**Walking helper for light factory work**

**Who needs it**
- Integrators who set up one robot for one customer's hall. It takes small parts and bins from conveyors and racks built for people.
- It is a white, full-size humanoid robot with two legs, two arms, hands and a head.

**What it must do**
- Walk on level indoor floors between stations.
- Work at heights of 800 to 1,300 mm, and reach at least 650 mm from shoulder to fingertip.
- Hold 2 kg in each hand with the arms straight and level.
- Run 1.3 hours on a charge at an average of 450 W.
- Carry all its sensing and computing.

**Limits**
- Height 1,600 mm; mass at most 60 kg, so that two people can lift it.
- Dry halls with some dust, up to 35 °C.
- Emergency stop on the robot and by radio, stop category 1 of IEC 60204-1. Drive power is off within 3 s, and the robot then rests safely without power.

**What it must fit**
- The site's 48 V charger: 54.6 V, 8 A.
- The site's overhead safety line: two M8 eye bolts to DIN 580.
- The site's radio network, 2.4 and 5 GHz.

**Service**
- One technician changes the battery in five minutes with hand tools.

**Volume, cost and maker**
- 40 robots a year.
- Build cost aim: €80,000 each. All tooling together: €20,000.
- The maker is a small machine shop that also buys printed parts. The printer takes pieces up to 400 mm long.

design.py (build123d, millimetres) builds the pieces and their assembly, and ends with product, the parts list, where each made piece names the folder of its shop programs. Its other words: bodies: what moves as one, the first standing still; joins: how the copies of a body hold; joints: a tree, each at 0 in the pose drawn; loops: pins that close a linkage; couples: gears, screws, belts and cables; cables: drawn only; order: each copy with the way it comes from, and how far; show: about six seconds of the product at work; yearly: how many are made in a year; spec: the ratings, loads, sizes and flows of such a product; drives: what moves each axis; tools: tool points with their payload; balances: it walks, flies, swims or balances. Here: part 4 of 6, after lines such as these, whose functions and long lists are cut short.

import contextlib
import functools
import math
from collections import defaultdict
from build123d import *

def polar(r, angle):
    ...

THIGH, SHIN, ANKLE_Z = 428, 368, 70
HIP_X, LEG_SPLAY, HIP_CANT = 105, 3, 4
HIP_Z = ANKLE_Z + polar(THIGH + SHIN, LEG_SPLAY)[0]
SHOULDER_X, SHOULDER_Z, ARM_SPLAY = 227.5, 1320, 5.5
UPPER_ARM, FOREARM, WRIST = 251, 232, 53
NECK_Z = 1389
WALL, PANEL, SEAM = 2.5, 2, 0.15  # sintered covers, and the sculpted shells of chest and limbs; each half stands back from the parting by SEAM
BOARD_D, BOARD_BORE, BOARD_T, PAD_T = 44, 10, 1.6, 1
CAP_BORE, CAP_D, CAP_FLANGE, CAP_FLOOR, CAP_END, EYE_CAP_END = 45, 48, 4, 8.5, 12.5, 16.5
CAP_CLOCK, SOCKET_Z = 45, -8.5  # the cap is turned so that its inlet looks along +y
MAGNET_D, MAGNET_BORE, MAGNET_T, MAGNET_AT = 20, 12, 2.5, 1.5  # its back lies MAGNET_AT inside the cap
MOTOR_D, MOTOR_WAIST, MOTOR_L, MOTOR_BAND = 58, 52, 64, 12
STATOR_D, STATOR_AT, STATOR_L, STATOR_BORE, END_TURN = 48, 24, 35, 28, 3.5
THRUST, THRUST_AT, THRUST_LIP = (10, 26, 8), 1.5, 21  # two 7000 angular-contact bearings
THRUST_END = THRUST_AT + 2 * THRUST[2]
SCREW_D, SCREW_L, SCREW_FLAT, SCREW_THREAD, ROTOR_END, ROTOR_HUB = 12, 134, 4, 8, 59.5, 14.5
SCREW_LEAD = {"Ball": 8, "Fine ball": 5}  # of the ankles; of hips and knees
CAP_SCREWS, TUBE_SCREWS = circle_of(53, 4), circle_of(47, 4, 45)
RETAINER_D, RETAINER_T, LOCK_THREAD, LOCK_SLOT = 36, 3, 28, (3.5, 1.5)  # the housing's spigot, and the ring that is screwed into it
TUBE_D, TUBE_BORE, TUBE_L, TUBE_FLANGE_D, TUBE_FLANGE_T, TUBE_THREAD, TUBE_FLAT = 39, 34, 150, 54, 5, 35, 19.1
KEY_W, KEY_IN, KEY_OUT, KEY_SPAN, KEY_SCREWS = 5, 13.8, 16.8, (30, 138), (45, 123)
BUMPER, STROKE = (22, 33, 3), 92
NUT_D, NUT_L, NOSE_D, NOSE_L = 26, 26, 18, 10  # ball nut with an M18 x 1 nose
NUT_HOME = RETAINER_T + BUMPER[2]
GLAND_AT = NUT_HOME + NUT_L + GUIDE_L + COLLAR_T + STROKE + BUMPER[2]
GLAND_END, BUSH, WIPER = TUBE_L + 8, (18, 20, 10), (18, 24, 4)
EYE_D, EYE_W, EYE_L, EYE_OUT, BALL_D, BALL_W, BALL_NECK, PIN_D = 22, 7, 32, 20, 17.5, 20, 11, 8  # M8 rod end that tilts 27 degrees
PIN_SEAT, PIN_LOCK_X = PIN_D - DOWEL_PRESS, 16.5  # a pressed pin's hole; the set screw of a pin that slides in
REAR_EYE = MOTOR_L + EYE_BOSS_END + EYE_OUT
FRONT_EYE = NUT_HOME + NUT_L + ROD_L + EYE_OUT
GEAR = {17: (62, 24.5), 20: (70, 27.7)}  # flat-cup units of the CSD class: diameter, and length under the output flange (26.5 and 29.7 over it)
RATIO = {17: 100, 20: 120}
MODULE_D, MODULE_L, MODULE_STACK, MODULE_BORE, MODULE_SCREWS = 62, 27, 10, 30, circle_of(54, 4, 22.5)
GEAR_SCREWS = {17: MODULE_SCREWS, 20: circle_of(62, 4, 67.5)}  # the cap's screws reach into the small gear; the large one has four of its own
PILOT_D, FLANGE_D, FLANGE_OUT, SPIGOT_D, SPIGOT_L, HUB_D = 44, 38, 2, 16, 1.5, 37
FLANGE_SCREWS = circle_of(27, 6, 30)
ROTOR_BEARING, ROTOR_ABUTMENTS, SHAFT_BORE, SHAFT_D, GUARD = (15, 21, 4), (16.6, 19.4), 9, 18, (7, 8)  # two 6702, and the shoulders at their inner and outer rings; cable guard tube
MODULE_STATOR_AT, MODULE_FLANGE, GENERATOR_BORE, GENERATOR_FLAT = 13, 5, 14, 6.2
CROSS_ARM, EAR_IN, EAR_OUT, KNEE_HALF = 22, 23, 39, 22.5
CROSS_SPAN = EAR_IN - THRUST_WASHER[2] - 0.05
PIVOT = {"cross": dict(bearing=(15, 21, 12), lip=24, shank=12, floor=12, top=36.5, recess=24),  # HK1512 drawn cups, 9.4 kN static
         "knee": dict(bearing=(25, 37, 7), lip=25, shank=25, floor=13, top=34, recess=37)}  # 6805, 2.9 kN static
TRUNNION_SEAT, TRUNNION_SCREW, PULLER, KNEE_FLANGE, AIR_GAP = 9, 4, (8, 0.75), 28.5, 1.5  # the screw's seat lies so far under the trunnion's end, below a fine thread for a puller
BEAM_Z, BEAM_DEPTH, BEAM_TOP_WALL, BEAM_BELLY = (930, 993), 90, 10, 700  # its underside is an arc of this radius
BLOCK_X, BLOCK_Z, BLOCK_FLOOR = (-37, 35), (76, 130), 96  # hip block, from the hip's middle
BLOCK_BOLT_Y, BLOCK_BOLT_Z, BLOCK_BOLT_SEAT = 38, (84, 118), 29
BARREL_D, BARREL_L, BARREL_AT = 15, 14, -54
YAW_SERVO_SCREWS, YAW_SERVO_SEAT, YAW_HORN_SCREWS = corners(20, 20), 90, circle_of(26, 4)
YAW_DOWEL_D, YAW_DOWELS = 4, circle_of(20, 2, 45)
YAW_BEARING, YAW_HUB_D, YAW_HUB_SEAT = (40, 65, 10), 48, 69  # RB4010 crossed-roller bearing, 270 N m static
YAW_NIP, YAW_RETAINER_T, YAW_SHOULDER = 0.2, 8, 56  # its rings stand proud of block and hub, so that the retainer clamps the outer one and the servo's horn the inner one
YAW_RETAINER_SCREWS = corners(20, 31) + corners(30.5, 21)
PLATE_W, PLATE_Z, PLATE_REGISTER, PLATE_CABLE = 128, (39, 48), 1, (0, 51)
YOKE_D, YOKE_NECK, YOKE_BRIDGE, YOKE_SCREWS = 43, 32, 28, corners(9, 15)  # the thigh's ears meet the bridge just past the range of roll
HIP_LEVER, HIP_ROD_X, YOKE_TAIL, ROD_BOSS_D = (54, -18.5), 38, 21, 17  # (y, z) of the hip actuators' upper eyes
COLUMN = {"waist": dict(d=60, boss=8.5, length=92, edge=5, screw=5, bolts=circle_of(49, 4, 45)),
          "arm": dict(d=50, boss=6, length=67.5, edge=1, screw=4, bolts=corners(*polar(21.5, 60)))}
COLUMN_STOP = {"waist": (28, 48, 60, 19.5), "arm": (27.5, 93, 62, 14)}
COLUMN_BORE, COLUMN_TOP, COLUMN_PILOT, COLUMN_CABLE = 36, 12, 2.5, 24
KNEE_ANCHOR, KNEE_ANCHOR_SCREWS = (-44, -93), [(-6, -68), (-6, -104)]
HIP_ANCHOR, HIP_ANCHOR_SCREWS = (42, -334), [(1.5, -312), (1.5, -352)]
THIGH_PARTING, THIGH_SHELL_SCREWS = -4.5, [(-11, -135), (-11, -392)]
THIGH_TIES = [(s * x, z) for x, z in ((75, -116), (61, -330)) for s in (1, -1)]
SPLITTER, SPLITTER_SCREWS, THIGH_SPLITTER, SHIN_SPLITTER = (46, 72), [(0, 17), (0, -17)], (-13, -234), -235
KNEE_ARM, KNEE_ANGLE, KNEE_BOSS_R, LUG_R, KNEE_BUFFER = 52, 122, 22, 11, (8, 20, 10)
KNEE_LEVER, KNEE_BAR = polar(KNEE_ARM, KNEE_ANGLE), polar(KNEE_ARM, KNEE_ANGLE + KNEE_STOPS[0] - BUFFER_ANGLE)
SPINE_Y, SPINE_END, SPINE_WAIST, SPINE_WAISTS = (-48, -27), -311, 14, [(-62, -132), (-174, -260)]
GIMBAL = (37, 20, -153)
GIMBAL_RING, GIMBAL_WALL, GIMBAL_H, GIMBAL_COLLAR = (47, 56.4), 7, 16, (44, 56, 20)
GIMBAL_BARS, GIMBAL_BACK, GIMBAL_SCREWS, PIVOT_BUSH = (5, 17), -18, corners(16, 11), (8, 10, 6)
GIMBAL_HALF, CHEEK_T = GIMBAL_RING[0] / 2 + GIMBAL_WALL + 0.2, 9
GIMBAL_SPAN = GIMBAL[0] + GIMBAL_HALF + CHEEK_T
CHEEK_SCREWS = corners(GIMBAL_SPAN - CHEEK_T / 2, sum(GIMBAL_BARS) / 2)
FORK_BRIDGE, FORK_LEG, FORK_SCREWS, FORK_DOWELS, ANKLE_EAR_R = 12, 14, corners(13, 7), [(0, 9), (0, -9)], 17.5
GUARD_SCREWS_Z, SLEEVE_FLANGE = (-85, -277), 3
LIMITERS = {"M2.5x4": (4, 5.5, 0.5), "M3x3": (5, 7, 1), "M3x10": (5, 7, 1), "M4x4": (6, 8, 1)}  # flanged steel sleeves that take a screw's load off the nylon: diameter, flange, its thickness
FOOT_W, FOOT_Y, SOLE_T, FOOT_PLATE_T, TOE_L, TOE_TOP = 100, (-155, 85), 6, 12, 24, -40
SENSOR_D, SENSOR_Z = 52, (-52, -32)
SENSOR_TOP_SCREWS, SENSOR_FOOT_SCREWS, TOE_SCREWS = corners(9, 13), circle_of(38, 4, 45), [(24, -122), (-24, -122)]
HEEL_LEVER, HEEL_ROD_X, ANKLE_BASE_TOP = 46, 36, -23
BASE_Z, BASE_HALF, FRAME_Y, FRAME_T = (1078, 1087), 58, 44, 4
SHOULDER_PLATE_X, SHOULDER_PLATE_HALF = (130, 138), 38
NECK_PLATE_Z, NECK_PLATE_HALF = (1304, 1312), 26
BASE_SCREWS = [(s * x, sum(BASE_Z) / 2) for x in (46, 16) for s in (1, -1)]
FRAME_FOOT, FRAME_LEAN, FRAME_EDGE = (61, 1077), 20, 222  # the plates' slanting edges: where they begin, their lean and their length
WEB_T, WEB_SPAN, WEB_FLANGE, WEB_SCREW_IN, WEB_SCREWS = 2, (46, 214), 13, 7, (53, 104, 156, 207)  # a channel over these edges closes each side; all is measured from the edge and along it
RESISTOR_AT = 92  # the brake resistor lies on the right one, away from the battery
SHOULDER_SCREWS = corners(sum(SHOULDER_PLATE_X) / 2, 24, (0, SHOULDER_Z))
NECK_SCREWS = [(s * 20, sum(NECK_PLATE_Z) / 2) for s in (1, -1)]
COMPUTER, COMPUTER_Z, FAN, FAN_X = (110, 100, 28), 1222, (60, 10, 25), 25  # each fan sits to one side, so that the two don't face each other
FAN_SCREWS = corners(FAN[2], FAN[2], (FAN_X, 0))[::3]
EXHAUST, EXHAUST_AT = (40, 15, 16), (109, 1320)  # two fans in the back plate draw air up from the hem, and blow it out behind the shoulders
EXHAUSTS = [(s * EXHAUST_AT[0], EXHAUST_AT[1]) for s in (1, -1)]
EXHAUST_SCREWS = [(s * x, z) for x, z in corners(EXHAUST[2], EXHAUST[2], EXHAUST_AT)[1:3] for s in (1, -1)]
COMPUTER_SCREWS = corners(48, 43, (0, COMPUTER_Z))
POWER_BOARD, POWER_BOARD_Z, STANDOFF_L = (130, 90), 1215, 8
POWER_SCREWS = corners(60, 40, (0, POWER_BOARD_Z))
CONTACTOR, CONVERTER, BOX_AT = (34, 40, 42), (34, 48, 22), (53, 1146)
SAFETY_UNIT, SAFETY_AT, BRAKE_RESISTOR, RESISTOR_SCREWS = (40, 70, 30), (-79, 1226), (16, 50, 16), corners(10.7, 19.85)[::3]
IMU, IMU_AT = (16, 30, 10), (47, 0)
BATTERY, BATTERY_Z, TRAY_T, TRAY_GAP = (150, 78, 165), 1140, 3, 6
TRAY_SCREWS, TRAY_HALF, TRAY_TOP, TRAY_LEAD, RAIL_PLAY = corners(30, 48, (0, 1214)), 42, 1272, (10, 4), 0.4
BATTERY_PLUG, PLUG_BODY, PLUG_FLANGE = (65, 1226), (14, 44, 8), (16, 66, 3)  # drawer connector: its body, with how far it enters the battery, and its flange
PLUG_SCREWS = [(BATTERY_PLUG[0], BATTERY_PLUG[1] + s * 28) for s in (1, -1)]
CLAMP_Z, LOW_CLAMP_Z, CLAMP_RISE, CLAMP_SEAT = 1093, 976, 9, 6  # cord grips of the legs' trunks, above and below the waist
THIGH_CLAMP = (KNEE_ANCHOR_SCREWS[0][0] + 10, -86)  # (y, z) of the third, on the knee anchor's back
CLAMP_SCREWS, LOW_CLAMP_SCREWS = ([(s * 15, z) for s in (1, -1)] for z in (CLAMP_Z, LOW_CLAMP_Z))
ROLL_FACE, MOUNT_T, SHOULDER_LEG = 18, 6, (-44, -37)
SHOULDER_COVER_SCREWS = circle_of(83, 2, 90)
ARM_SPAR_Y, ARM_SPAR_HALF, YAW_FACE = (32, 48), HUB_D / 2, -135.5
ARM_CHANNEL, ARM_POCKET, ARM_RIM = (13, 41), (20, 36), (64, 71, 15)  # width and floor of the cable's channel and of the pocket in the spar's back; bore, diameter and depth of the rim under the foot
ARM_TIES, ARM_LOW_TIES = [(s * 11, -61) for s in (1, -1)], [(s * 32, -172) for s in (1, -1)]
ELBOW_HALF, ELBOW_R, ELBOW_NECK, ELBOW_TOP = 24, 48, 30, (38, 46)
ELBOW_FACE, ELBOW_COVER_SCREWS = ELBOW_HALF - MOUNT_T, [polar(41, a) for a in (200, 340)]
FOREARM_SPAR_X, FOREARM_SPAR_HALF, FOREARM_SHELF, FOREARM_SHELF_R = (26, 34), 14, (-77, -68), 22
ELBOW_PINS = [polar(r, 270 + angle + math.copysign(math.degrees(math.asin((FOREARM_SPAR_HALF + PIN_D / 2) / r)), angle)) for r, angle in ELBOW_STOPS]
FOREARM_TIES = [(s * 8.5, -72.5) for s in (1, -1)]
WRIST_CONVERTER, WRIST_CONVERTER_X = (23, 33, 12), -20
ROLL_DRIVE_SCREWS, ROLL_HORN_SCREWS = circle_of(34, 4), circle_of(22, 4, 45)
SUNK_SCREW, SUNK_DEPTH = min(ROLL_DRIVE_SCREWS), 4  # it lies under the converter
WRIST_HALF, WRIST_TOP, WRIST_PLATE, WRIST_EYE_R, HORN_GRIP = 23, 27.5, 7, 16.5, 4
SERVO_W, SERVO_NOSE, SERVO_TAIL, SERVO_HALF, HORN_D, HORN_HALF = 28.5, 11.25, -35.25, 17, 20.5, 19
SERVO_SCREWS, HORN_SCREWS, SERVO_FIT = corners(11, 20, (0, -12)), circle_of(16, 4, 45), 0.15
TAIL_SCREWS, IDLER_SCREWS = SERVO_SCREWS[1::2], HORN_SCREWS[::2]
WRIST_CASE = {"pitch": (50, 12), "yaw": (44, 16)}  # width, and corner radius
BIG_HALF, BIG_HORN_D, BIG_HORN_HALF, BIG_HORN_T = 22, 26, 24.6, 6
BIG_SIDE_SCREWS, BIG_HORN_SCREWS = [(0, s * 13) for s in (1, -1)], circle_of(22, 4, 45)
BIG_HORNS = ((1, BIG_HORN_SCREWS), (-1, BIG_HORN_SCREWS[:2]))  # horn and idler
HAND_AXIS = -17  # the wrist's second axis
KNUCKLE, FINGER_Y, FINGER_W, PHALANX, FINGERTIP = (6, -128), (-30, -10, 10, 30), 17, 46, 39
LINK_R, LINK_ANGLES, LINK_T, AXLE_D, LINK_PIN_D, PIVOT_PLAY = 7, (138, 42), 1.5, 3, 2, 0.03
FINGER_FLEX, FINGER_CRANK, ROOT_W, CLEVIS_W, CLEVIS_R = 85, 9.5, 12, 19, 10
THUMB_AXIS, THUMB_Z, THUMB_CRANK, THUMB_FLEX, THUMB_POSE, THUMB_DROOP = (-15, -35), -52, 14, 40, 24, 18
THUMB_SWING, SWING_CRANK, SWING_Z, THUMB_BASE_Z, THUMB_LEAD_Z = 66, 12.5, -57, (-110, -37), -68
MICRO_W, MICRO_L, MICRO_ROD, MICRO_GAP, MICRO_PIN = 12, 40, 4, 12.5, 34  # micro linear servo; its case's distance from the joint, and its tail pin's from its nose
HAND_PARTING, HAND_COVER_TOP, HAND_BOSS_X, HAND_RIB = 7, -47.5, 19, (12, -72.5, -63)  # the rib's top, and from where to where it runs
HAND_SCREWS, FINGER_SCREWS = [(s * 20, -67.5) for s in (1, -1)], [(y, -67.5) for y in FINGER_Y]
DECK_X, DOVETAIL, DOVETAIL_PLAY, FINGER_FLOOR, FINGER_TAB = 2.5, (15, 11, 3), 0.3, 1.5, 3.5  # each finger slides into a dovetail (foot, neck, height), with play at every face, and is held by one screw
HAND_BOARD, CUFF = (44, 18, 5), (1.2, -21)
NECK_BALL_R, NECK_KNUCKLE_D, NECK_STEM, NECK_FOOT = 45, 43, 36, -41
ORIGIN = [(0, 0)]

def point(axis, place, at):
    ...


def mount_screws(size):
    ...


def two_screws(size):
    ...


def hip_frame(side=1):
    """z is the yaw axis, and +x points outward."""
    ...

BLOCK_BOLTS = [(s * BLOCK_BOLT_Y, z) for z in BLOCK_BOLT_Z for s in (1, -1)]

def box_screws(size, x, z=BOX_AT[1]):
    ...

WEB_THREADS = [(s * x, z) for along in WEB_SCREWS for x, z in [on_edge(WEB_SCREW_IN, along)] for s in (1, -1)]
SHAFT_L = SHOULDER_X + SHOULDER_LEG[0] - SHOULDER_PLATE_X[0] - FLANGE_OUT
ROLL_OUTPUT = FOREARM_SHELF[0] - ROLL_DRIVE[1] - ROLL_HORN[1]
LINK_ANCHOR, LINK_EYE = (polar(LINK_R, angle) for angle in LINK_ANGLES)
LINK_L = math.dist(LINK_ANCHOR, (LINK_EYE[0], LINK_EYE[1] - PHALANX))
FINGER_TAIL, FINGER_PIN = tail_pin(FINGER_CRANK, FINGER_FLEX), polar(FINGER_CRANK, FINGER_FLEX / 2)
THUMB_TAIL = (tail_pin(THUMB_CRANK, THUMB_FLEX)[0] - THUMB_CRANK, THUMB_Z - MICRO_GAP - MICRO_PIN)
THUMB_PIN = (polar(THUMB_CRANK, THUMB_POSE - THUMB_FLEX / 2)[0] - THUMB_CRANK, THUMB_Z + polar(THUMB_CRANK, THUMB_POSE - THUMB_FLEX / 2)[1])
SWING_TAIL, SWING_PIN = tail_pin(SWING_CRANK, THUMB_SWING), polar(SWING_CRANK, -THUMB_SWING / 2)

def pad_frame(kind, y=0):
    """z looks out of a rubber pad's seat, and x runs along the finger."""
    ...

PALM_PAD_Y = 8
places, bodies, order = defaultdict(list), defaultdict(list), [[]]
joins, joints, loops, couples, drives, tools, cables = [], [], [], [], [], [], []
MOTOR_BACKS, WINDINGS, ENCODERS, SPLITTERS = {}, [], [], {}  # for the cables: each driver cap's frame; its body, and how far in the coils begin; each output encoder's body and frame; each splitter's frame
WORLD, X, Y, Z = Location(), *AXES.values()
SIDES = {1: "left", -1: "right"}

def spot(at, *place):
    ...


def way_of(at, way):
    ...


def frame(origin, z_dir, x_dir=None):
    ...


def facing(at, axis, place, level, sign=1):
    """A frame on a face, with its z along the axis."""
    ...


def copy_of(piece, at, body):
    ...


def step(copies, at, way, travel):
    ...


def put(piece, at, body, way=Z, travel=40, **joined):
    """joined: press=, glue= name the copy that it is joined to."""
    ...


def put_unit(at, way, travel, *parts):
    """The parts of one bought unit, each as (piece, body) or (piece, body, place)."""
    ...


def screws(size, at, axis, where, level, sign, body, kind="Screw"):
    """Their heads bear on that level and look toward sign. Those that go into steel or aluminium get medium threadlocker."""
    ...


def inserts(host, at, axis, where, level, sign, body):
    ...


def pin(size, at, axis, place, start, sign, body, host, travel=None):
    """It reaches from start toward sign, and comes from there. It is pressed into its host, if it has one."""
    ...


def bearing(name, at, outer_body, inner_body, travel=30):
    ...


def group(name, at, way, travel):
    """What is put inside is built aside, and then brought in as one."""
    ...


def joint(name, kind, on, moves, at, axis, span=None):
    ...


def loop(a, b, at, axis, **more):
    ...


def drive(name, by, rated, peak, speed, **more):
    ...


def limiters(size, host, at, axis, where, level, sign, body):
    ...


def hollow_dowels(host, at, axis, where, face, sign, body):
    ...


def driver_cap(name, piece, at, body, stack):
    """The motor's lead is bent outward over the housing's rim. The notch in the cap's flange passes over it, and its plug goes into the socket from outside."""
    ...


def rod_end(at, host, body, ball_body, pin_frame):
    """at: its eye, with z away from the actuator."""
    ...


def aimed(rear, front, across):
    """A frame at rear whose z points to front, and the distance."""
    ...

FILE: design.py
def linear_actuator(name, at, eye, front, rear=None, notch=180):
    """eye: where the rod's eye stands along z. front, rear: (body, frame) that the eyes are bolted to; without rear it has a gimbal collar."""
    case, rod, rotor = (f"{name} {part}" for part in ("case", "rod", "rotor"))
    out = eye - FRONT_EYE
    nut_at, back = at * Pos(0, 0, NUT_HOME + NUT_L + out), at * Pos(0, 0, -MOTOR_L) * Rot(0, 0, notch)
    housing = put("Motor housing", at, case)
    for k in (0, 1):
        bearing("Thrust bearing", at * Pos(0, 0, k * THRUST[2] - THRUST_END), case, rotor)
    put("Bearing retainer", at, case, Z, 10, glue=housing)  # threadlocker
    put("Bumper", at * Pos(0, 0, RETAINER_T), case, Z, 10, glue=housing)
    kind = "Fine ball" if rear else "Ball"
    screw, nut = put_unit(at, Z, 80, (f"{kind} screw", rotor), (f"{kind} nut", rod, nut_at))
    stator = put("Leg motor stator", at * Pos(0, 0, -STATOR_AT), case, -Z, 50, glue=housing)
    magnets = put("Leg motor rotor", at, rotor, -Z, 55)
    lock = put("Rotor nut", at, rotor, -Z, 15, glue=screw)  # threadlocker
    put("Encoder magnet", back * Pos(0, 0, -MAGNET_AT - MAGNET_T), rotor, -Z, 10, glue=lock)
    eye_cap = driver_cap(name, "Eye cap" if rear else "Plain cap", back, case, MOTOR_L - STATOR_AT - STATOR_L)
    screws("M2.5x10", back, "z", CAP_SCREWS, -CAP_FLANGE, -1, case)
    with group(f"{name} push rod", at, Z, SCREW_L):
        push_rod = put("Push rod", nut_at, rod, glue=nut)  # threadlocker: this thread bears the screw's torque both ways
        put("Guide bushing", nut_at, rod, -Z, 20)
    with group(f"{name} tube", at, Z, TUBE_L + 20 + round(out)):
        tube = put("Guide tube", at, case)
        collar = rear or put("Gimbal collar", at * Pos(0, 0, TUBE_FLANGE_T + GIMBAL_COLLAR[2] / 2) * Rot(180, 0, 0), case, -Z, TUBE_L)
        for side in (1, -1):
            put("Guide key", at * Rot(0, 0, 90 - 90 * side), case, Z, TUBE_L)
            screws("M2.5x5", at, "y", [(0, z) for z in KEY_SCREWS], side * TUBE_FLAT, side, case)
    if rear:
        screws("M3x16", at, "z", TUBE_SCREWS, TUBE_FLANGE_T, 1, case)
    else:
        screws("M3x35", at, "z", TUBE_SCREWS[1:3], TUBE_FLANGE_T + GIMBAL_COLLAR[2], 1, case)
    with group(f"{name} gland", at, Z, 30 + round(out)):
        cap = put("Front cap", at, case, glue=tube)  # threadlocker
        put("Rod bush", at * Pos(0, 0, GLAND_AT), case, -Z, 15, press=cap)
        put("Rod wiper", at * Pos(0, 0, GLAND_END - WIPER[2]), case, Z, 10, press=cap)
        put("Bumper", at * Pos(0, 0, GLAND_AT - BUMPER[2]), case, -Z, 10, glue=cap)
    rod_end(at * Pos(0, 0, eye), push_rod, rod, *front)
    if rear:
        rod_end(at * Pos(0, 0, -REAR_EYE) * Rot(180, 0, 0), eye_cap, case, *rear)
    joint(f"{name} stroke", "slide", case, rod, nut_at, Z, [round(-out, 2), round(STROKE - out, 2)])
    joint(f"{name} motor", "hinge", case, rotor, at, Z)
    couples.append({"follows": f"{name} motor", "drive": f"{name} stroke", "ratio": -360 / SCREW_LEAD[kind], "between": [screw, nut], "unit": True})
    return [stator, magnets], collar


# The motor's 0.33 N m give 23 N m at 100:1 and 27 at 120:1, at 70 % efficiency. Flat size 17 bears an average of 27 N m and repeated peaks of 37, and its driver holds it to 36;
# flat size 20 bears 34 and 60, and its driver holds it to 54. A level arm with its payload asks 11.4 N m of the elbow and 24.6 of the shoulder.
MODULE_TORQUE, MODULE_SPEED = {17: (23, 36), 20: (27, 54)}, 230


def joint_module(name, size, at, fixed, moving, travel=20, output_at=None):
    """Built aside and brought up to its mounting plate, whose face is z = 0."""
    rotor, motor = f"{name} rotor", at * Pos(0, 0, -GEAR[size][1])
    back, stack = motor * Pos(0, 0, -MODULE_L), motor * Pos(0, 0, -MODULE_STATOR_AT)
    large = GEAR[size][0] > MODULE_D
    with group(f"{name} module", at, -Z, travel):
        housing = put("Large module housing" if large else "Module housing", motor, fixed)
        rings = [bearing("Rotor bearing", motor * Pos(0, 0, -1 - k * ROTOR_BEARING[2]), fixed, rotor)[1] for k in (2, 1)]
        stator = put("Module stator", stack, fixed, -Z, 30, glue=housing)
        shaft = put("Rotor shaft", motor, rotor, -Z, 50)
        magnets = put("Module rotor", stack * Pos(0, 0, -MODULE_STACK), rotor, -Z, 30, glue=shaft)
        put("Encoder magnet", back * Pos(0, 0, -MAGNET_AT - MAGNET_T), rotor, -Z, 10, glue=shaft)
        _, output, generator = put_unit(at, Z, 50, (f"Gear case {size}", fixed), (f"Gear output {size}", moving, output_at or at), (f"Wave generator {size}", rotor))
        if large:
            screws("M3x12", motor, "z", GEAR_SCREWS[size], -MODULE_FLANGE, -1, fixed)
        cap = driver_cap(name, "Module cap", back, fixed, MODULE_L - MODULE_STATOR_AT - MODULE_STACK)
        screws("M3x12" if large else "M3x40", back, "z", MODULE_SCREWS, -CAP_FLANGE, -1, fixed)
        encoder, target = put_unit(back, -Z, 10, ("Output encoder", fixed), ("Output target", moving))
    ENCODERS.append((fixed, back * Rot(0, 0, CAP_CLOCK)))
    joins.extend([*([ring, shaft, "press"] for ring in rings), [generator, shaft, "glue"], [encoder, cap, "glue"], [target, output, "glue"]])  # the encoder with a weak retaining compound
    joint(f"{name} motor", "hinge", fixed, rotor, motor, Z)
    drive(name, (stator, magnets), *MODULE_TORQUE[size], MODULE_SPEED)
    sense = round(Vector(way_of(at, Z)).dot(Vector(next(j["axis"] for j in joints if j["name"] == name))))
    couples.append({"follows": f"{name} motor", "drive": name, "ratio": -RATIO[size] * sense, "between": [generator, output], "unit": True})


def trunnions(kind, at, axis, ears, ear_body, hub_body, encoder_side, mouths=(EAR_OUT, EAR_OUT), open_side=-Z):
    """Two bearings, their trunnions and screws, and the joint's encoder. No press load passes through needles or balls."""
    lip, top, name = PIVOT[kind]["lip"], PIVOT[kind]["top"], kind.capitalize()
    for side, ear, mouth in zip((1, -1), ears, mouths):
        out, reach = facing(at, axis, (0, 0), 0, side), mouth - lip + 5
        if kind == "cross":
            step([copy_of("Thrust washer", out * Pos(0, 0, CROSS_SPAN), hub_body)], at, open_side, 45)
            put("Needle bearing", out * Pos(0, 0, lip), ear_body, Z, reach, press=ear)
            trunnion = put("Cross trunnion", out, hub_body, Z, reach + 12)
        else:
            with group(f"{hub_body} pivot {side}", out, Z, reach + 12):
                trunnion = put("Knee trunnion", out, hub_body)
                _, ring = put_unit(out * Pos(0, 0, lip), -Z, 20, ("Knee bearing outer ring", ear_body), ("Knee bearing inner ring", hub_body))
                joins.append([trunnion, ring, "press"])
        screws(f"M{TRUNNION_SCREW}x25", out, "z", ORIGIN, top + MAGNET_T - TRUNNION_SEAT, 1, hub_body)
        if side == encoder_side:
            put("Encoder magnet", out * Pos(0, 0, top), hub_body, Z, reach, glue=trunnion)
            put(f"{name} encoder", out, ear_body, Z, reach, glue=ear)  # with a weak retaining compound, so that it can be pulled
        elif kind == "cross":
            put("Bearing cap", out, ear_body, Z, 10, press=ear)


def splitter(at, body):
    SPLITTERS[body] = at
    step([copy_of("Standoff", at * Pos(place), body) for place in SPLITTER_SCREWS], at, Z, 10)
    put("Splitter", at * Pos(0, 0, STANDOFF_L), body, Z, 10)
    screws("M3x6", at, "z", SPLITTER_SCREWS, STANDOFF_L + BOARD_T, 1, body)


def bus_servo(name, at, case_body, horn_body, way, travel):
    drive(name, put_unit(at, way, travel, ("Servo", case_body), ("Servo horn", horn_body)), 1.5, 4.1, 270)


# The payload and the hand ask 3.5 N m of a level wrist's pitch and 2.1 N m of its yaw. Both servos are held to 10.6 N m.
WRIST_TORQUE = {"pitch": (4, 10.6), "yaw": (3, 10.6)}


def wrist_servo(word, kind, at, host, case_body, horn_body, way):
    level = WRIST_CASE[kind][0] / 2 + HORN_GRIP
    limiters("M2.5x4", host, at, "y", BIG_SIDE_SCREWS, level, 1, case_body)
    drive(f"{word} wrist {kind}", put_unit(at, way, 55, (f"Wrist {kind} servo", case_body), (f"Wrist {kind} horn", horn_body)), *WRIST_TORQUE[kind], 180)
    screws("M2.5x10", at, "y", BIG_SIDE_SCREWS, level + LIMITERS["M2.5x4"][2], 1, case_body)


def wrist_horns(at, axis, middle, body, host=None):
    """With a host, the steel sleeves in it; without, the screws through them."""
    for side, where in BIG_HORNS:
        where, level = [(middle[0] + u, middle[1] + v) for u, v in where], BIG_HORN_HALF + HORN_GRIP
        if host:
            limiters("M2.5x4", host, at, axis, where, side * level, side, body)
        else:
            screws("M2.5x10", at, axis, where, side * (level + LIMITERS["M2.5x4"][2]), side, body)


def horn_screws(at, axis, middle, body):
    for side, where in ((1, HORN_SCREWS), (-1, IDLER_SCREWS)):
        screws("M2x8", at, axis, [(middle[0] + u, middle[1] + v) for u, v in where], side * (HORN_HALF + 4), side, body)


def leg_frame(side):
    return Pos(side * HIP_X, 0, HIP_Z) * Rot(0, -side * LEG_SPLAY, 0)


def foot_frame(side):
    return Pos((leg_frame(side) * Pos(0, 0, -THIGH - SHIN)).position)


def yoke_frame(side):
    return Pos(side * HIP_X, 0, HIP_Z) * Rot(0, -side * HIP_CANT, 0)


# The motor gives 1.17 N m at 9 A, through a screw that is 90 % efficient: 1,320 N with the lead of 5, and 825 N with that of 8. The drivers hold the knee to 2,260 N (15.4 A),
# the hip's rods to 1,800 N, and to 130 N m of pitch together, and the ankle's to 1,200 N. The levers change as a joint turns. Each rating is the least under load: hip -45 to 15,
# knee 20 to 90 and ankle -20 to 25 degrees. The knee has 68 and 117 N m at 60 degrees, and 33 and 56 when straight; hip roll has 92 and 126 from -20 degrees of pitch up
LEG_TORQUE = {"hip pitch": (110, 130), "hip roll": (69, 94), "knee": (53, 92), "ankle pitch": (68, 98), "ankle roll": (53, 76)}


def build_leg(side):
    """Pitch and roll share two strokes, so the hip has its whole roll only from -60 to 15 degrees of pitch; the ranges of eyes and gimbals cover what the linkage uses"""
    word, block, yoke_at, hip, foot_at = SIDES[side], hip_frame(side), yoke_frame(side), leg_frame(side), foot_frame(side)
    knee, ankle = hip * Pos(0, 0, -THIGH), hip * Pos(0, 0, -THIGH - SHIN)
    yoke, hip_cross, thigh, shin, ankle_cross, foot = (f"{word} {part}" for part in ("hip yoke", "hip cross", "thigh", "shin", "ankle cross", "foot"))
    joint(f"{word} hip yaw", "hinge", "pelvis", yoke, yoke_at * Pos(0, 0, BLOCK_Z[0]), Z * side, [-10, 25])
    joint(f"{word} hip roll", "hinge", yoke, hip_cross, hip, -Y * side, [-23, 23])
    joint(f"{word} hip pitch", "hinge", hip_cross, thigh, hip, X, [-70, 30])
    joint(f"{word} knee", "hinge", thigh, shin, knee, X, [0, 110])
    joint(f"{word} ankle pitch", "hinge", shin, ankle_cross, ankle, X, [-50, 50])
    joint(f"{word} ankle roll", "hinge", ankle_cross, foot, ankle, -Y * side, [-20, 20])

    hollow_dowels(put("Hip block", block, "pelvis"), block, "x", BLOCK_BOLTS[2:], BLOCK_X[0], -1, "pelvis")
    drive(f"{word} hip yaw", put_unit(yoke_at, Z, 55, ("Yaw servo", "pelvis"), ("Yaw servo output", yoke)), 25, 44, 200)
    screws("M3x14", block, "z", YAW_SERVO_SCREWS, YAW_SERVO_SEAT, -1, "pelvis")
    with group(f"{word} yaw hub", yoke_at, -Z, 25):
        hub = put("Yaw hub", yoke_at, yoke)
        joins.append([hub, bearing("Yaw bearing", block * Pos(0, 0, BLOCK_Z[0]), "pelvis", yoke, 20)[1], "press"])
        for place in YAW_DOWELS:
            pin("4x12", yoke_at, "z", place, BLOCK_Z[0] + YAW_BEARING[2] - 6, 1, yoke, hub)
    screws("M5x25", yoke_at, "z", YAW_HORN_SCREWS, YAW_HUB_SEAT, -1, yoke)
    put("Yaw retainer", block * Pos(0, 0, BLOCK_Z[0] - YAW_RETAINER_T), "pelvis", -Z, 35)
    screws("M4x20", block, "z", YAW_RETAINER_SCREWS, BLOCK_Z[0] - YAW_RETAINER_T, -1, "pelvis")
    plate = put("Hip plate", yoke_at, yoke, -Z, 10)
    put("Cable bush", yoke_at * Pos(*PLATE_CABLE, PLATE_Z[1]), yoke, Z, 12, press=plate)
    ears = put("Hip yoke", yoke_at, yoke, -Z, 10)
    screws("M5x25", yoke_at, "z", YOKE_SCREWS, YOKE_BRIDGE + 5.5, -1, yoke)
    put("Cross", hip, hip_cross, -Z, 50)
    trunnions("cross", hip, "y", (ears, ears), yoke, hip_cross, 1, (HIP_LEVER[0] + 10, EAR_OUT))

    with group(f"{word} thigh frame", hip, -Z, 60):
        plates = [put("Left thigh plate", hip, thigh)]
        for piece, where in (("Knee anchor", KNEE_ANCHOR_SCREWS), ("Hip anchor", HIP_ANCHOR_SCREWS)):
            with group(f"{word} {piece.lower()}", hip, -X, 15):
                anchor = put(piece, hip, thigh)
                for s in (1, -1):
                    hollow_dowels(anchor, hip, "x", where, s * EAR_IN, s, thigh)
        screws("M6x25", hip, "x", KNEE_ANCHOR_SCREWS + HIP_ANCHOR_SCREWS, EAR_IN + 10, 1, thigh)
        with group(f"{word} knee stop", hip, -X, 15):
            bar = pin("8x60", knee, "x", KNEE_BAR, -30, 1, thigh, None)
            for s in (1, -1):
                put("Knee buffer", facing(knee, "x", KNEE_BAR, s * (KNEE_HALF - KNEE_BUFFER[2]), s), thigh, Z, 25, glue=bar)
        joins.append([bar, plates[0], "glue"])
        plates.append(put("Right thigh plate", hip, thigh, -X, 15))
        screws("M6x25", hip, "x", KNEE_ANCHOR_SCREWS + HIP_ANCHOR_SCREWS, -EAR_IN - 10, -1, thigh)
        put("Thigh cord grip", hip * Pos(0, *THIGH_CLAMP) * Rot(0, 90 - 90 * side, 0), thigh, Y, 10)
        screws("M3x12", hip, "y", [(x, THIGH_CLAMP[1]) for x, _ in CLAMP_SCREWS], THIGH_CLAMP[0] + CLAMP_SEAT, 1, thigh)
        splitter(hip * frame(point("x", THIGH_SPLITTER, side * EAR_OUT), X * side, Y * side), thigh)
    trunnions("cross", hip, "x", plates, thigh, hip_cross, side)

    with group(f"{word} lower leg", knee, -Z, 90):
        put("Shin spine", knee, shin)
        with group(f"{word} ankle fork", ankle, -Z, 15):
            fork = put("Ankle fork", ankle, shin)
            for place in FORK_DOWELS:
                pin("4x12", knee, "z", place, SPINE_END - 6, 1, shin, fork)
        screws("M5x16", knee, "z", FORK_SCREWS, SPINE_END - 6.5, -1, shin)
        splitter(knee * frame((0, SPINE_Y[1], SHIN_SPLITTER), Y, X), shin)
        gimbal = knee * Pos(0, 0, GIMBAL[2])
        bracket = put("Gimbal bracket", gimbal, shin, Y, 10)
        screws("M5x20", gimbal, "y", GIMBAL_SCREWS, SPINE_Y[0] + 9, -1, shin)
        pin("8x26", gimbal, "x", (GIMBAL[1], 0), -13, 1, shin, bracket)
        with group(f"{word} foot frame", ankle, -Z, 60):
            plate = put("Foot plate", foot_at, foot)
            put("Force sensor", foot_at, foot, Z, 30)
            screws("M5x20", foot_at, "z", SENSOR_FOOT_SCREWS, SOLE_T - ANKLE_Z, -1, foot, "Countersunk screw")
            seat_at = SOLE_T + FOOT_PLATE_T + 4 - ANKLE_Z
            limiters("M4x4", put("Toe bumper", foot_at, foot, Z, 30), foot_at, "z", TOE_SCREWS, seat_at, 1, foot)
            screws("M4x12", foot_at, "z", TOE_SCREWS, seat_at + LIMITERS["M4x4"][2], 1, foot)
            put("Sole", foot_at * Pos(0, 0, -ANKLE_Z), foot, -Z, 10, glue=plate)
            ears = put("Ankle bracket", foot_at, foot, Z, 20)
            screws("M4x10", foot_at, "z", SENSOR_TOP_SCREWS, SENSOR_Z[1] + 4.5, 1, foot)
            put("Cross", ankle, ankle_cross, Z, 40)
            trunnions("cross", ankle, "y", (ears, ears), foot, ankle_cross, 1, (HEEL_LEVER + 9, EAR_OUT), Z)
        trunnions("cross", ankle, "x", (fork, fork), shin, ankle_cross, side, open_side=Y + Z)
        motors = []
        for s in (1, -1):
            name, across = f"{word} {'outer' if s == side else 'inner'} ankle", Vector(way_of(knee, X * s))
            middle, heel = (knee * Pos(s * GIMBAL[0], *GIMBAL[1:])).position, (foot_at * Pos(s * HEEL_ROD_X, HEEL_LEVER, 0)).position
            ring, (aim, length) = frame(middle, heel - middle - across * across.dot(heel - middle), across), aimed(middle, heel, across)
            drop = TUBE_FLANGE_T + GIMBAL_COLLAR[2] / 2
            at = aim * Pos(0, 0, -drop)
            with group(f"{name} actuator", ring, X, 70):
                motor, collar = linear_actuator(name, at, length + drop, (foot, foot_at), notch=90 - 90 * s)
                with group(f"{name} gimbal ring", aim, Z, round(length) + 30):
                    hoop = put("Gimbal ring", ring, f"{name} ring")
                    for axis, inside_size in zip("xy", GIMBAL_RING):
                        for end in (1, -1):
                            put("Pivot bush", facing(ring, axis, (0, 0), end * (inside_size + GIMBAL_WALL - PIVOT_BUSH[2]) / 2, end), f"{name} ring", Z, 10, press=hoop)
                for end in (1, -1):
                    pin("8x14", aim, "y", (0, 0), end * (GIMBAL_COLLAR[1] / 2 - 7), end, f"{name} case", collar, 18)
                with group(f"{name} sleeve", aim, X, 60):
                    sleeve = put("Rod sleeve", aim * Pos(0, 0, GIMBAL_COLLAR[2] / 2), f"{name} case")
                    limiters("M3x3", sleeve, aim, "z", TUBE_SCREWS[::3], GIMBAL_COLLAR[2] / 2 + SLEEVE_FLANGE, 1, f"{name} case")
                screws("M3x40", aim, "z", TUBE_SCREWS[::3], GIMBAL_COLLAR[2] / 2 + SLEEVE_FLANGE + LIMITERS["M3x3"][2], 1, f"{name} case")
            with group(f"{name} cheek", ring, X, 25):
                cheek = put("Gimbal cheek", gimbal * Pos(s * (GIMBAL_SPAN - CHEEK_T / 2), 0, 0), shin)
                pin("8x16", gimbal, "x", (GIMBAL[1], 0), s * (GIMBAL_SPAN - 16), s, shin, cheek)
            screws("M4x16", gimbal, "y", [place for place in CHEEK_SCREWS if place[0] * s > 0], SPINE_Y[1] + 4, -1, shin)
            screws("M8x30", foot_at, "x", [(HEEL_LEVER, 0)], s * (HEEL_ROD_X + BALL_W / 2), s, foot, "Button screw")
            joint(f"{name} gimbal", "hinge", shin, f"{name} ring", ring, X, [-12, 12])
            joint(f"{name} swivel", "hinge", f"{name} ring", f"{name} case", ring, Y, [-2, 2])
            loop(f"{name} rod", foot, Pos(heel), X, type="ball")
            motors.append(motor)
        drive(f"{word} ankle pitch", motors[0], *LEG_TORQUE["ankle pitch"], 350, **{"with": f"{word} ankle roll"})
        drive(f"{word} ankle roll", motors[1], *LEG_TORQUE["ankle roll"], 350, **{"with": f"{word} ankle pitch"})
    trunnions("knee", knee, "x", plates, thigh, shin, side)

    name, lever = f"{word} knee", knee * Pos(0, *KNEE_LEVER)
    aim, length = aimed((hip * Pos(0, *KNEE_ANCHOR)).position, lever.position, way_of(hip, X))
    at = aim * Pos(0, 0, REAR_EYE)
    with group(f"{name} actuator", hip, -Y, 80):
        motor, _ = linear_actuator(name, at, length - REAR_EYE, (shin, knee), (thigh, hip), -90 * side)
    for body, on, (y, z) in ((thigh, hip, KNEE_ANCHOR), (shin, knee, KNEE_LEVER)):
        pin("8x45", on, "x", (y, z), -side * KNEE_HALF, side, body, None)
        screws("M4x6", on, "y", [(PIN_LOCK_X, z)], y - PIN_D / 2 - 6, -1, body, "Set screw")
    joint(f"{name} eye", "hinge", thigh, f"{name} case", aim, X, [-10, 10])
    loop(f"{name} rod", shin, lever, X)
    drive(name, motor, *LEG_TORQUE["knee"], 300)

    motors = []
    for s in (1, -1):
        name, lever = f"{word} {'outer' if s == side else 'inner'} hip", yoke_at * Pos(s * HIP_ROD_X, *HIP_LEVER)
        aim, length = aimed((hip * Pos(s * (EAR_IN + BALL_W / 2), *HIP_ANCHOR)).position, lever.position, way_of(hip, X))
        at = aim * Pos(0, 0, REAR_EYE)
        with group(f"{name} actuator", hip, Y, 90):
            motors.append(linear_actuator(name, at, length - REAR_EYE, (yoke, yoke_at), (thigh, hip))[0])
        screws("M8x35", hip, "x", [HIP_ANCHOR], s * (EAR_IN + BALL_W), s, thigh)
        screws("M8x35", yoke_at, "x", [HIP_LEVER], s * (HIP_ROD_X + BALL_W / 2), s, yoke)
        joint(f"{name} eye", "ball", thigh, f"{name} case", aim, Z, [-12, 12])
        loop(f"{name} rod", yoke, lever, X, type="ball")
    drive(f"{word} hip pitch", motors[0], *LEG_TORQUE["hip pitch"], 280, **{"with": f"{word} hip roll"})
    drive(f"{word} hip roll", motors[1], *LEG_TORQUE["hip roll"], 300, **{"with": f"{word} hip pitch"})

    for half, ties in (("Upper", THIGH_TIES[:2]), ("Lower", THIGH_TIES[2:])):
        with group(f"{word} {half.lower()} thigh cover", hip, -Y, 110):
            inserts(put(f"{half} thigh front", hip, thigh), hip, "y", ties, THIGH_PARTING - SEAM, 1, thigh)
    for s in (1, -1):
        screws("M3x10", hip, "x", THIGH_SHELL_SCREWS, s * (EAR_OUT + 4), s, thigh)
    put("Thigh back", hip, thigh, Y, 110)
    screws("M3x10", hip, "y", THIGH_TIES, THIGH_PARTING - SEAM + 4, 1, thigh)
    with group(f"{word} guard", knee, -Y, 80):
        guard = put("Shin guard", knee, shin)
        inserts(guard, knee, "y", [(0, z) for z in GUARD_SCREWS_Z], SPINE_Y[0], 1, shin)
    screws("M3x16", knee, "y", [(0, z) for z in GUARD_SCREWS_Z], SPINE_Y[0] + 10, 1, shin)


def fit_leg(side):
    block = hip_frame(side)
    with group(f"{SIDES[side]} leg", block, X, 30):
        build_leg(side)
    for end in (1, -1):
        put("Barrel nut", block * frame((BARREL_AT, end * BEAM_DEPTH / 2, BLOCK_BOLT_Z[0]), Y * end, X), "pelvis", Z, 20)
    screws("M6x90", block, "x", BLOCK_BOLTS, BLOCK_BOLT_SEAT, 1, "pelvis")


def finger(name, piece, at, base, flex, pose):
    """at: the knuckle of the straight finger. It is built aside, with its link, pads and joints."""
    phalanx_at = at * Rot(0, pose, 0)
    anchor = polar(LINK_R, LINK_ANGLES[0] + pose)
    reach = math.dist(anchor, (0, -PHALANX))
    eye = math.degrees(math.atan2(anchor[1] + PHALANX, anchor[0]) - math.acos((reach ** 2 + LINK_R ** 2 - LINK_L ** 2) / (2 * reach * LINK_R)))
    tip_at = phalanx_at * Pos(0, 0, -PHALANX) * Rot(0, LINK_ANGLES[1] - eye, 0)
    start, end = at * Pos(point("y", LINK_ANCHOR, 0)), tip_at * Pos(point("y", LINK_EYE, 0))
    tip = put("Fingertip", tip_at, f"{name} tip")
    put("Finger link", frame(start.position, way_of(at, Y), end.position - start.position), f"{name} link", X, 15)
    order[-1][-1]["from"] = way_of(tip_at, Z)
    pin("2x8", tip_at, "y", LINK_EYE, -4, 1, f"{name} tip", tip)
    bone = put(piece, phalanx_at, name, Z, 65)
    order[-1][-1]["from"] = way_of(WORLD, start.position - end.position)
    pin("3x16", tip_at, "y", (0, 0), -8, 1, name, bone)
    put("Finger pad", tip_at * pad_frame("tip").location, f"{name} tip", Z, 6, glue=tip)
    put("Finger pad", phalanx_at * pad_frame("phalanx").location, name, Z, 6, glue=bone)
    joint(name, "hinge", base, name, at, Y, [-pose, flex - pose])
    joint(f"{name} tip", "hinge", name, f"{name} tip", tip_at, Y, [-pose - 2, flex - pose + 5])
    joint(f"{name} link", "hinge", base, f"{name} link", start, Y, [-pose - 2, flex - pose + 10])
    loop(f"{name} link", f"{name} tip", end, Y)


MICRO_STROKE = (4.5, 20.5)


def micro_servo(name, tail, eye, across, base, way, travel, torque, speed):
    """It hangs between two pins, which lie along across, so that its rod is only pushed and pulled."""
    along, out = (eye - tail).normalized(), (eye - tail).length - MICRO_PIN
    at = frame(tail + along * MICRO_PIN, along, Vector(across).cross(along))
    parts = put_unit(at, Z, travel, ("Micro servo", f"{name} case"), ("Micro servo rod", f"{name} rod", at * Pos(0, 0, out)))
    order[-1][-1]["from"] = way
    joint(f"{name} servo", "hinge", base, f"{name} case", at * Pos(0, 0, -MICRO_PIN), Y, [-4, 4])
    joint(f"{name} stroke", "slide", f"{name} case", f"{name} rod", at, Z, [round(end - out, 2) for end in MICRO_STROKE])
    loop(f"{name} rod", name, at * Pos(0, 0, out), Y)
    drive(name, parts, *torque, speed)
    return parts[1]

def fit_hand(side, at):
    """The right hand is the left one's mirror image. Thumb and fingers are built aside, each with its servos, and go in whole."""
    word = SIDES[side]
    hand, swing, thumb = f"{word} hand", f"{word} thumb swing", f"{word} thumb"
    on = lambda origin, z_dir=Z, x_dir=X: at * frame(*(Vector(side * v.X, v.Y, v.Z) for v in map(Vector, (origin, z_dir, x_dir))))
    palm = put(f"{word.capitalize()} palm", at, hand)
    inserts(palm, at, "x", HAND_SCREWS, side * HAND_BOSS_X, side, hand)
    inserts(palm, at, "x", FINGER_SCREWS, side * HAND_RIB[0], side, hand)
    seat_at = pad_frame("palm", PALM_PAD_Y)
    put("Palm pad", on(seat_at.origin, seat_at.z_dir, seat_at.x_dir), hand, Z, 6, glue=palm)
    (tx, ty), base_at = THUMB_AXIS, at * Pos(side * THUMB_AXIS[0], THUMB_AXIS[1], 0)
    axis_at, half = on((tx, ty, 0)), CLEVIS_W / 2 - 0.5
    swing_tail, swing_pin = (on((tx + x, ty + y, SWING_Z)) for x, y in (SWING_TAIL, SWING_PIN))
    joint(swing, "hinge", hand, swing, base_at * Pos(0, 0, THUMB_Z), Z * side, [0, THUMB_SWING])
    with group(f"{thumb} unit", at, -Y, 75):
        base = put(f"{word.capitalize()} thumb base", base_at, swing)
        tail, eye = (spot(axis_at, x, 0, z) for x, z in (THUMB_TAIL, THUMB_PIN))
        rod = micro_servo(thumb, Vector(tail), Vector(eye), way_of(at, Y), swing, way_of(axis_at, -X), 35, (1.3, 2), 70)
        pin("2x18", axis_at, "y", THUMB_TAIL, -half, 1, swing, base)
        knuckle = on((tx - THUMB_CRANK, ty, THUMB_Z), point("y", polar(1, THUMB_DROOP), 0), point("y", polar(1, 90 + THUMB_DROOP), 0))
        with group(f"{thumb} finger", axis_at, -X, 35):
            finger(thumb, "Thumb phalanx", knuckle, swing, THUMB_FLEX, THUMB_POSE)
        pin("2x12", base_at, "y", (side * THUMB_PIN[0], THUMB_PIN[1]), -6, 1, f"{thumb} rod", rod)
        pin("3x18", knuckle, "y", (0, 0), -half, 1, swing, base)
        pin("2x18", knuckle, "y", LINK_ANCHOR, -half, 1, swing, base)
        rod = micro_servo(swing, swing_tail.position, swing_pin.position, way_of(at, Z), hand, way_of(axis_at, X), 15, (1, 1.55), 110)
        pin("2x10", swing_pin, "z", (0, 0), -5, 1, f"{swing} rod", rod)
    pin("3x10", base_at, "z", (0, 0), THUMB_BASE_Z[1] - 3.3, 1, hand, palm, 40)
    pin("3x10", base_at, "z", (0, 0), THUMB_BASE_Z[0] + 4, -1, hand, palm, 35)
    pin("2x22", swing_tail, "z", (0, 0), -11, 1, hand, palm)
    for y, which in zip(FINGER_Y, ("index", "middle", "ring", "little")):
        name, knuckle = f"{word} {which} finger", on(point("y", KNUCKLE, y))
        with group(f"{name} unit", knuckle, -Z, 70):
            base = put("Finger base", knuckle, hand)
            with group(f"{name} bones", knuckle, -Z, 25):
                finger(name, "Finger phalanx", knuckle, hand, FINGER_FLEX, 0)
            pin("3x18", knuckle, "y", (0, 0), -half, 1, hand, base)
            pin("2x18", knuckle, "y", LINK_ANCHOR, -half, 1, hand, base)
            tail, eye = (spot(knuckle, x, 0, z) for x, z in (FINGER_TAIL, FINGER_PIN))
            rod = micro_servo(name, Vector(tail), Vector(eye), way_of(at, Y), hand, way_of(knuckle, X), 20, (0.7, 1.05), 260)
            pin("2x18", knuckle, "y", FINGER_TAIL, -half, 1, hand, base)
            pin("2x12", knuckle, "y", FINGER_PIN, -6, 1, f"{name} rod", rod)
    screws("M3x8", at, "x", FINGER_SCREWS, side * (HAND_RIB[0] + FINGER_TAB), side, hand)
    put("Hand controller", on((HAND_PARTING + HAND_BOARD[1] / 2, 0, HAND_COVER_TOP - 4)), hand, X, 20, glue=palm)
    put("Hand cover", on((0, 0, 0)), hand, X, 30)
    screws("M3x10", at, "x", HAND_SCREWS, side * (HAND_BOSS_X + 4), side, hand)
    wrist_servo(word, "yaw", at * frame((0, 0, HAND_AXIS), Y, Z * side), palm, hand, f"{word} wrist block", X * side)
    tools.append({"on": palm, "at": spot(on((-25, 0, -100)), 0, 0, 0), "payload_kg": 2})


def shoulder_frame(side):
    """+x points outward, and y stays to the back."""
    return Pos(side * SHOULDER_X, 0, SHOULDER_Z) * Rot(0, 90 - 90 * side, 0)


def arm_frame(side):
    return Pos(side * SHOULDER_X, 0, SHOULDER_Z) * Rot(0, -side * ARM_SPLAY, 0)


def fit_arm(side):
    word, shoulder_at, arm = SIDES[side], shoulder_frame(side), arm_frame(side)
    elbow = arm * Pos(0, 0, -UPPER_ARM)
    wrist = elbow * Pos(0, 0, -FOREARM)
    shoulder, upper, link, forearm, fork, block, hand = (f"{word} {part}" for part in ("shoulder", "upper arm", "elbow link", "forearm", "wrist fork", "wrist block", "hand"))
    joint(f"{word} shoulder roll", "hinge", shoulder, upper, arm * Pos(0, ROLL_FACE, 0), -Y * side, [-5, 90])
    joint(f"{word} arm yaw", "hinge", upper, link, arm * Pos(0, 0, YAW_FACE), Z * side, [-90, 90])
    joint(f"{word} elbow", "hinge", link, forearm, elbow, X, [-120, 5])
    joint(f"{word} forearm roll", "hinge", forearm, fork, elbow * Pos(0, 0, ROLL_OUTPUT), Z * side, [-90, 90])
    joint(f"{word} wrist pitch", "hinge", fork, block, wrist, X, [-45, 45])
    joint(f"{word} wrist yaw", "hinge", block, hand, wrist * Pos(0, 0, -WRIST), -Y * side, [-45, 45])

    put("Shoulder shaft", facing(shoulder_at, "x", (0, 0), SHOULDER_LEG[0] - SHAFT_L), shoulder, Z, 15)
    put("Shoulder bracket", shoulder_at, shoulder, X, 10)
    screws("M4x60", shoulder_at, "x", FLANGE_SCREWS, SHOULDER_LEG[0] + 2.8, 1, shoulder)
    at = shoulder_at * frame((0, ROLL_FACE, 0), Y, Z)
    joint_module(f"{word} shoulder roll", 20, at * Rot(0, 0, 180), shoulder, upper, 50, arm * frame((0, ROLL_FACE, 0), Y, X))
    screws("M4x12", shoulder_at, "y", mount_screws(20), ROLL_FACE + MOUNT_T, 1, shoulder, "Countersunk screw")
    with group(f"{word} shoulder cover", shoulder_at, -Y, 90):
        inserts(put("Shoulder cover", shoulder_at, shoulder), shoulder_at, "y", SHOULDER_COVER_SCREWS, ROLL_FACE, 1, shoulder)
    screws("M3x12", shoulder_at, "y", SHOULDER_COVER_SCREWS, ROLL_FACE + MOUNT_T, 1, shoulder, "Button screw")

    with group(f"{word} arm", arm, Y, 20):
        bracket = put("Arm bracket", arm, upper)
        put("Small cable bush", facing(arm, "y", (0, 0), ARM_CHANNEL[1]), upper, Z, 12, press=bracket)
        pin("8x14", arm, "z", (0, COLUMN_STOP["arm"][0]), YAW_FACE - 0.5, -1, upper, bracket)
        at = arm * frame((0, 0, YAW_FACE), -Z, -X)
        joint_module(f"{word} arm yaw", 17, at * Rot(0, 0, -90 * side), upper, link, output_at=at)
        screws("M4x12", arm, "z", mount_screws(17), YAW_FACE - MOUNT_T, -1, upper, "Countersunk screw")
        tube = arm * Pos(0, 0, YAW_FACE - FLANGE_OUT)
        put("Arm tube", tube, link, -Z, 15)
        screws("M4x20", tube, "z", FLANGE_SCREWS, -COLUMN_TOP, -1, link)
        with group(f"{word} elbow bracket", elbow, -Z, 10):
            bracket = put("Elbow bracket", elbow, link)
            for place in ELBOW_PINS:
                pin("8x12", elbow, "x", place, ELBOW_FACE + 0.2, 1, link, bracket)
        screws("M4x16", elbow, "z", COLUMN["arm"]["bolts"], ELBOW_TOP[0], -1, link)
        joint_module(f"{word} elbow", 17, elbow * frame((ELBOW_FACE, 0, 0), X, Y), link, forearm, 50)
        screws("M4x12", elbow, "x", mount_screws(17), ELBOW_HALF, 1, link, "Countersunk screw")
        with group(f"{word} elbow cover", elbow, -X, 80):
            inserts(put("Elbow cover", elbow, link), elbow, "x", ELBOW_COVER_SCREWS, ELBOW_FACE, 1, link)
        screws("M3x12", elbow, "x", ELBOW_COVER_SCREWS, ELBOW_HALF, 1, link, "Countersunk screw")

        with group(f"{word} forearm frame", elbow, X, 20):
            bracket = put("Forearm bracket", elbow, forearm)
            for axis, level in (("z", FOREARM_SHELF[1]), ("x", FOREARM_SPAR_X[1])):
                put("Small cable bush", facing(elbow, axis, (0, 0), level), forearm, Z, 12, press=bracket)
            at = elbow * frame((0, 0, FOREARM_SHELF[0]), -Z, -X)
            drive(f"{word} forearm roll", put_unit(at, Z, 10, ("Roll drive", forearm), ("Roll drive output", fork)), 2.5, 7, 230)
            screws("M3x16", elbow, "z", sorted(ROLL_DRIVE_SCREWS)[1:], FOREARM_SHELF[1], 1, forearm)
            screws("M3x12", elbow, "z", [SUNK_SCREW], FOREARM_SHELF[1] - SUNK_DEPTH, 1, forearm)
            at = elbow * Pos(WRIST_CONVERTER_X, 0, FOREARM_SHELF[1])
            put("Wrist converter", at, forearm, Z, 10)
            screws("M3x10", at, "z", two_screws(WRIST_CONVERTER), 4, 1, forearm)
            with group(f"{word} wrist fork", elbow, -Z, 10):
                host = put("Wrist fork", elbow, fork)
                limiters("M3x10", host, elbow, "z", ROLL_HORN_SCREWS, ROLL_OUTPUT - 10, -1, fork)
                wrist_horns(wrist, "x", (0, 0), fork, host)
            screws("M3x18", elbow, "z", ROLL_HORN_SCREWS, ROLL_OUTPUT - 10 - LIMITERS["M3x10"][2], -1, fork)
        screws("M4x16", elbow, "x", FLANGE_SCREWS, ELBOW_FACE + FLANGE_OUT + 8, 1, forearm)
        with group(f"{word} wrist", wrist, -Z, 55):
            host = put("Wrist block", wrist, block)
            wrist_horns(wrist, "y", (0, -WRIST), block, host)
            wrist_servo(word, "pitch", wrist * frame((0, 0, 0), X, -Z), host, block, fork, Z)
            with group(f"{word} hand unit", wrist, -Z, 45):
                fit_hand(side, wrist * Pos(0, 0, -WRIST - HAND_AXIS))
            wrist_horns(wrist, "y", (0, -WRIST), block)
        wrist_horns(wrist, "x", (0, 0), fork)
        with group(f"{word} forearm front", elbow, -Y, 70):
            inserts(put("Forearm front", elbow, forearm), elbow, "y", FOREARM_TIES, -FOREARM_SHELF_R, 1, forearm)
        put("Forearm back", elbow, forearm, Y, 70)
        screws("M3x55", elbow, "y", FOREARM_TIES, FOREARM_SHELF_R + 5, 1, forearm)
    screws("M4x20", arm, "y", FLANGE_SCREWS, ROLL_FACE + FLANGE_OUT + 12, 1, upper)
    with group(f"{word} arm front", arm, -Y, 100):
        shell = put(f"{word.capitalize()} arm front", arm, upper)
        inserts(shell, arm, "y", ARM_TIES, ARM_SPAR_Y[0], 1, upper)
        inserts(shell, arm, "y", ARM_LOW_TIES, SEAM, 1, upper)
    put(f"{word.capitalize()} arm back", arm, upper, Y, 70)
    screws("M3x25", arm, "y", ARM_TIES, ARM_SPAR_Y[1] + 3, 1, upper)
    screws("M3x8", arm, "y", ARM_LOW_TIES, SEAM + 3, 1, upper)


def frame_plate_unit(piece, side):
    """A plate of the torso with its computer and fan; side: -1 in front, 1 behind."""
    put(piece, Pos(0, FRAME_Y if side > 0 else -FRAME_Y - FRAME_T, 0), "torso")
    at = facing(WORLD, "y", (0, COMPUTER_Z), side * FRAME_Y, -side) * Rot(0, 0, 90 + 90 * side)
    put("Computer", at, "torso", Z, 10)
    screws("M3x10", WORLD, "y", COMPUTER_SCREWS, side * (FRAME_Y + FRAME_T), side, "torso")
    put("Fan", at * Pos(FAN_X, 0, COMPUTER[2]), "torso", Z, 10)
    screws("M3x16", at, "z", FAN_SCREWS, COMPUTER[2] + FAN[1], 1, "torso")


def web_frame(side):
    return Rot(0, 0, 90 - 90 * side) * Pos(point("y", FRAME_FOOT, 0)) * Rot(0, FRAME_LEAN, 0)


RESISTOR_FRAME = web_frame(-1) * frame((WEB_T, 0, RESISTOR_AT), -X, -Y)
NECK = Pos(0, 0, NECK_Z)
POWER_AT = facing(WORLD, "y", (0, POWER_BOARD_Z), -FRAME_Y - FRAME_T - STANDOFF_L, -1)


def fit_torso():
    waist, outside = frame((0, 0, BASE_Z[1]), -Z, -X), FRAME_Y + FRAME_T
    joint("waist", "hinge", "pelvis", "torso", waist, -Z, [-45, 45])
    joint("neck yaw", "hinge", "torso", "neck", NECK * Pos(0, 0, NECK_FOOT), Z, [-80, 80])
    joint("neck pitch", "hinge", "neck", "head", NECK, X, [-20, 45])
    put("Pelvis beam", WORLD, "pelvis")
    with group("waist unit", WORLD, Z, 15):
        pin("8x20", WORLD, "z", (0, COLUMN_STOP["waist"][0]), BASE_Z[1] - 0.5, -1, "torso", put("Base plate", WORLD, "torso"))
        joint_module("waist", 20, waist, "torso", "pelvis")
        couples[-1]["ratio"] *= -1  # the case turns, and the output stands still
        screws("M4x16", WORLD, "z", mount_screws(20), BASE_Z[0], -1, "torso", "Countersunk screw")
        put("Inertial unit", Pos(*IMU_AT, BASE_Z[1]), "torso", Z, 10)
        screws("M3x14", Pos(*IMU_AT, 0), "z", two_screws(IMU), BASE_Z[0], -1, "torso")
        column = Pos(0, 0, BASE_Z[1] - FLANGE_OUT)
        put("Waist column", column, "pelvis", -Z, 15)
        screws("M4x20", column, "z", FLANGE_SCREWS, -COLUMN_TOP, -1, "pelvis")
    screws("M5x20", WORLD, "z", COLUMN["waist"]["bolts"], BEAM_Z[1] - BEAM_TOP_WALL, -1, "pelvis")
    with group("front frame", WORLD, -Y, 90):
        frame_plate_unit("Front plate", -1)
        for piece, size, x in (("Contactor", CONTACTOR, BOX_AT[0]), ("Converter", CONVERTER, -BOX_AT[0])):
            put(piece, facing(WORLD, "y", (x, BOX_AT[1]), -FRAME_Y), "torso", Z, 10)
            screws("M3x10", WORLD, "y", box_screws(size, x), -outside, -1, "torso")
        step([copy_of("Standoff", facing(WORLD, "y", place, -outside, -1), "torso") for place in POWER_SCREWS], WORLD, -Y, 10)
        put("Power board", POWER_AT, "torso", Z, 10)
        screws("M3x6", WORLD, "y", POWER_SCREWS, -outside - STANDOFF_L - BOARD_T, -1, "torso")
    for side, word in SIDES.items():
        at = Pos(0, 0, SHOULDER_Z) * Rot(0, 0, 90 - 90 * side)
        joint(f"{word} shoulder pitch", "hinge", "torso", f"{word} shoulder", at * Pos(SHOULDER_PLATE_X[0], 0, 0), X * side, [-120, 30])
        with group(f"{word} shoulder drive", WORLD, Y, 100):
            put("Shoulder plate", at, "torso")
            joint_module(f"{word} shoulder pitch", 20, at * frame((SHOULDER_PLATE_X[0], 0, 0), X, -Y), "torso", f"{word} shoulder")
            screws("M4x16", at, "x", mount_screws(20), SHOULDER_PLATE_X[1], 1, "torso", "Countersunk screw")
    with group("neck drive", WORLD, Y, 100):
        put("Neck plate", WORLD, "torso")
        bus_servo("neck yaw", Pos(0, 0, NECK_PLATE_Z[1] + SERVO_HALF) * Rot(0, 0, 180), "torso", "neck", Z, 10)
        screws("M2.5x12", WORLD, "z", [(-u, -v) for u, v in SERVO_SCREWS], NECK_PLATE_Z[0], -1, "torso")
    screws("M4x12", WORLD, "y", BASE_SCREWS + SHOULDER_SCREWS + NECK_SCREWS, -outside, -1, "torso")
    with group("back frame", WORLD, Y, 60):
        frame_plate_unit("Back plate", 1)
        put("Battery plug", Pos(point("y", BATTERY_PLUG, outside)), "torso", Y, 20)
        screws("M3x6", WORLD, "y", PLUG_SCREWS, outside + PLUG_FLANGE[2], 1, "torso")
        put("Safety unit", facing(WORLD, "y", SAFETY_AT, FRAME_Y, -1), "torso", Z, 10)
        screws("M3x10", WORLD, "y", box_screws(SAFETY_UNIT, *SAFETY_AT), outside, 1, "torso")
        for place in EXHAUSTS:
            put("Exhaust fan", facing(WORLD, "y", place, outside), "torso", Z, 10)
        screws("M3x20", WORLD, "y", EXHAUST_SCREWS, outside + EXHAUST[1], 1, "torso")
        put("Cord grip", Pos(0, outside, CLAMP_Z), "torso", Y, 10)
        screws("M3x10", WORLD, "y", CLAMP_SCREWS, outside + CLAMP_SEAT, 1, "torso")
    screws("M4x12", WORLD, "y", BASE_SCREWS + SHOULDER_SCREWS + NECK_SCREWS, outside, 1, "torso")
    put("Side web", web_frame(1), "torso", X, 25)
    with group("right web", web_frame(-1), X, 45):
        put("Side web", web_frame(-1), "torso")
        put("Brake resistor", RESISTOR_FRAME, "torso", Z, 10)
        screws("M3x8", RESISTOR_FRAME, "z", RESISTOR_SCREWS, 2, 1, "torso")
        step([copy_of("Nut M3", facing(RESISTOR_FRAME, "z", place, -WEB_T, -1), "torso") for place in RESISTOR_SCREWS], RESISTOR_FRAME, -Z, 8)
    for side in (1, -1):
        screws("M4x6", WORLD, "y", WEB_THREADS, side * (outside + WEB_T), side, "torso")
    put("Battery tray", WORLD, "torso", Y, 10)
    screws("M3x6", WORLD, "y", TRAY_SCREWS, outside + TRAY_T, 1, "torso")
    put("Cord grip", Pos(0, BEAM_DEPTH / 2, LOW_CLAMP_Z), "pelvis", Y, 10)
    screws("M3x12", WORLD, "y", LOW_CLAMP_SCREWS, BEAM_DEPTH / 2 + CLAMP_SEAT, 1, "pelvis")
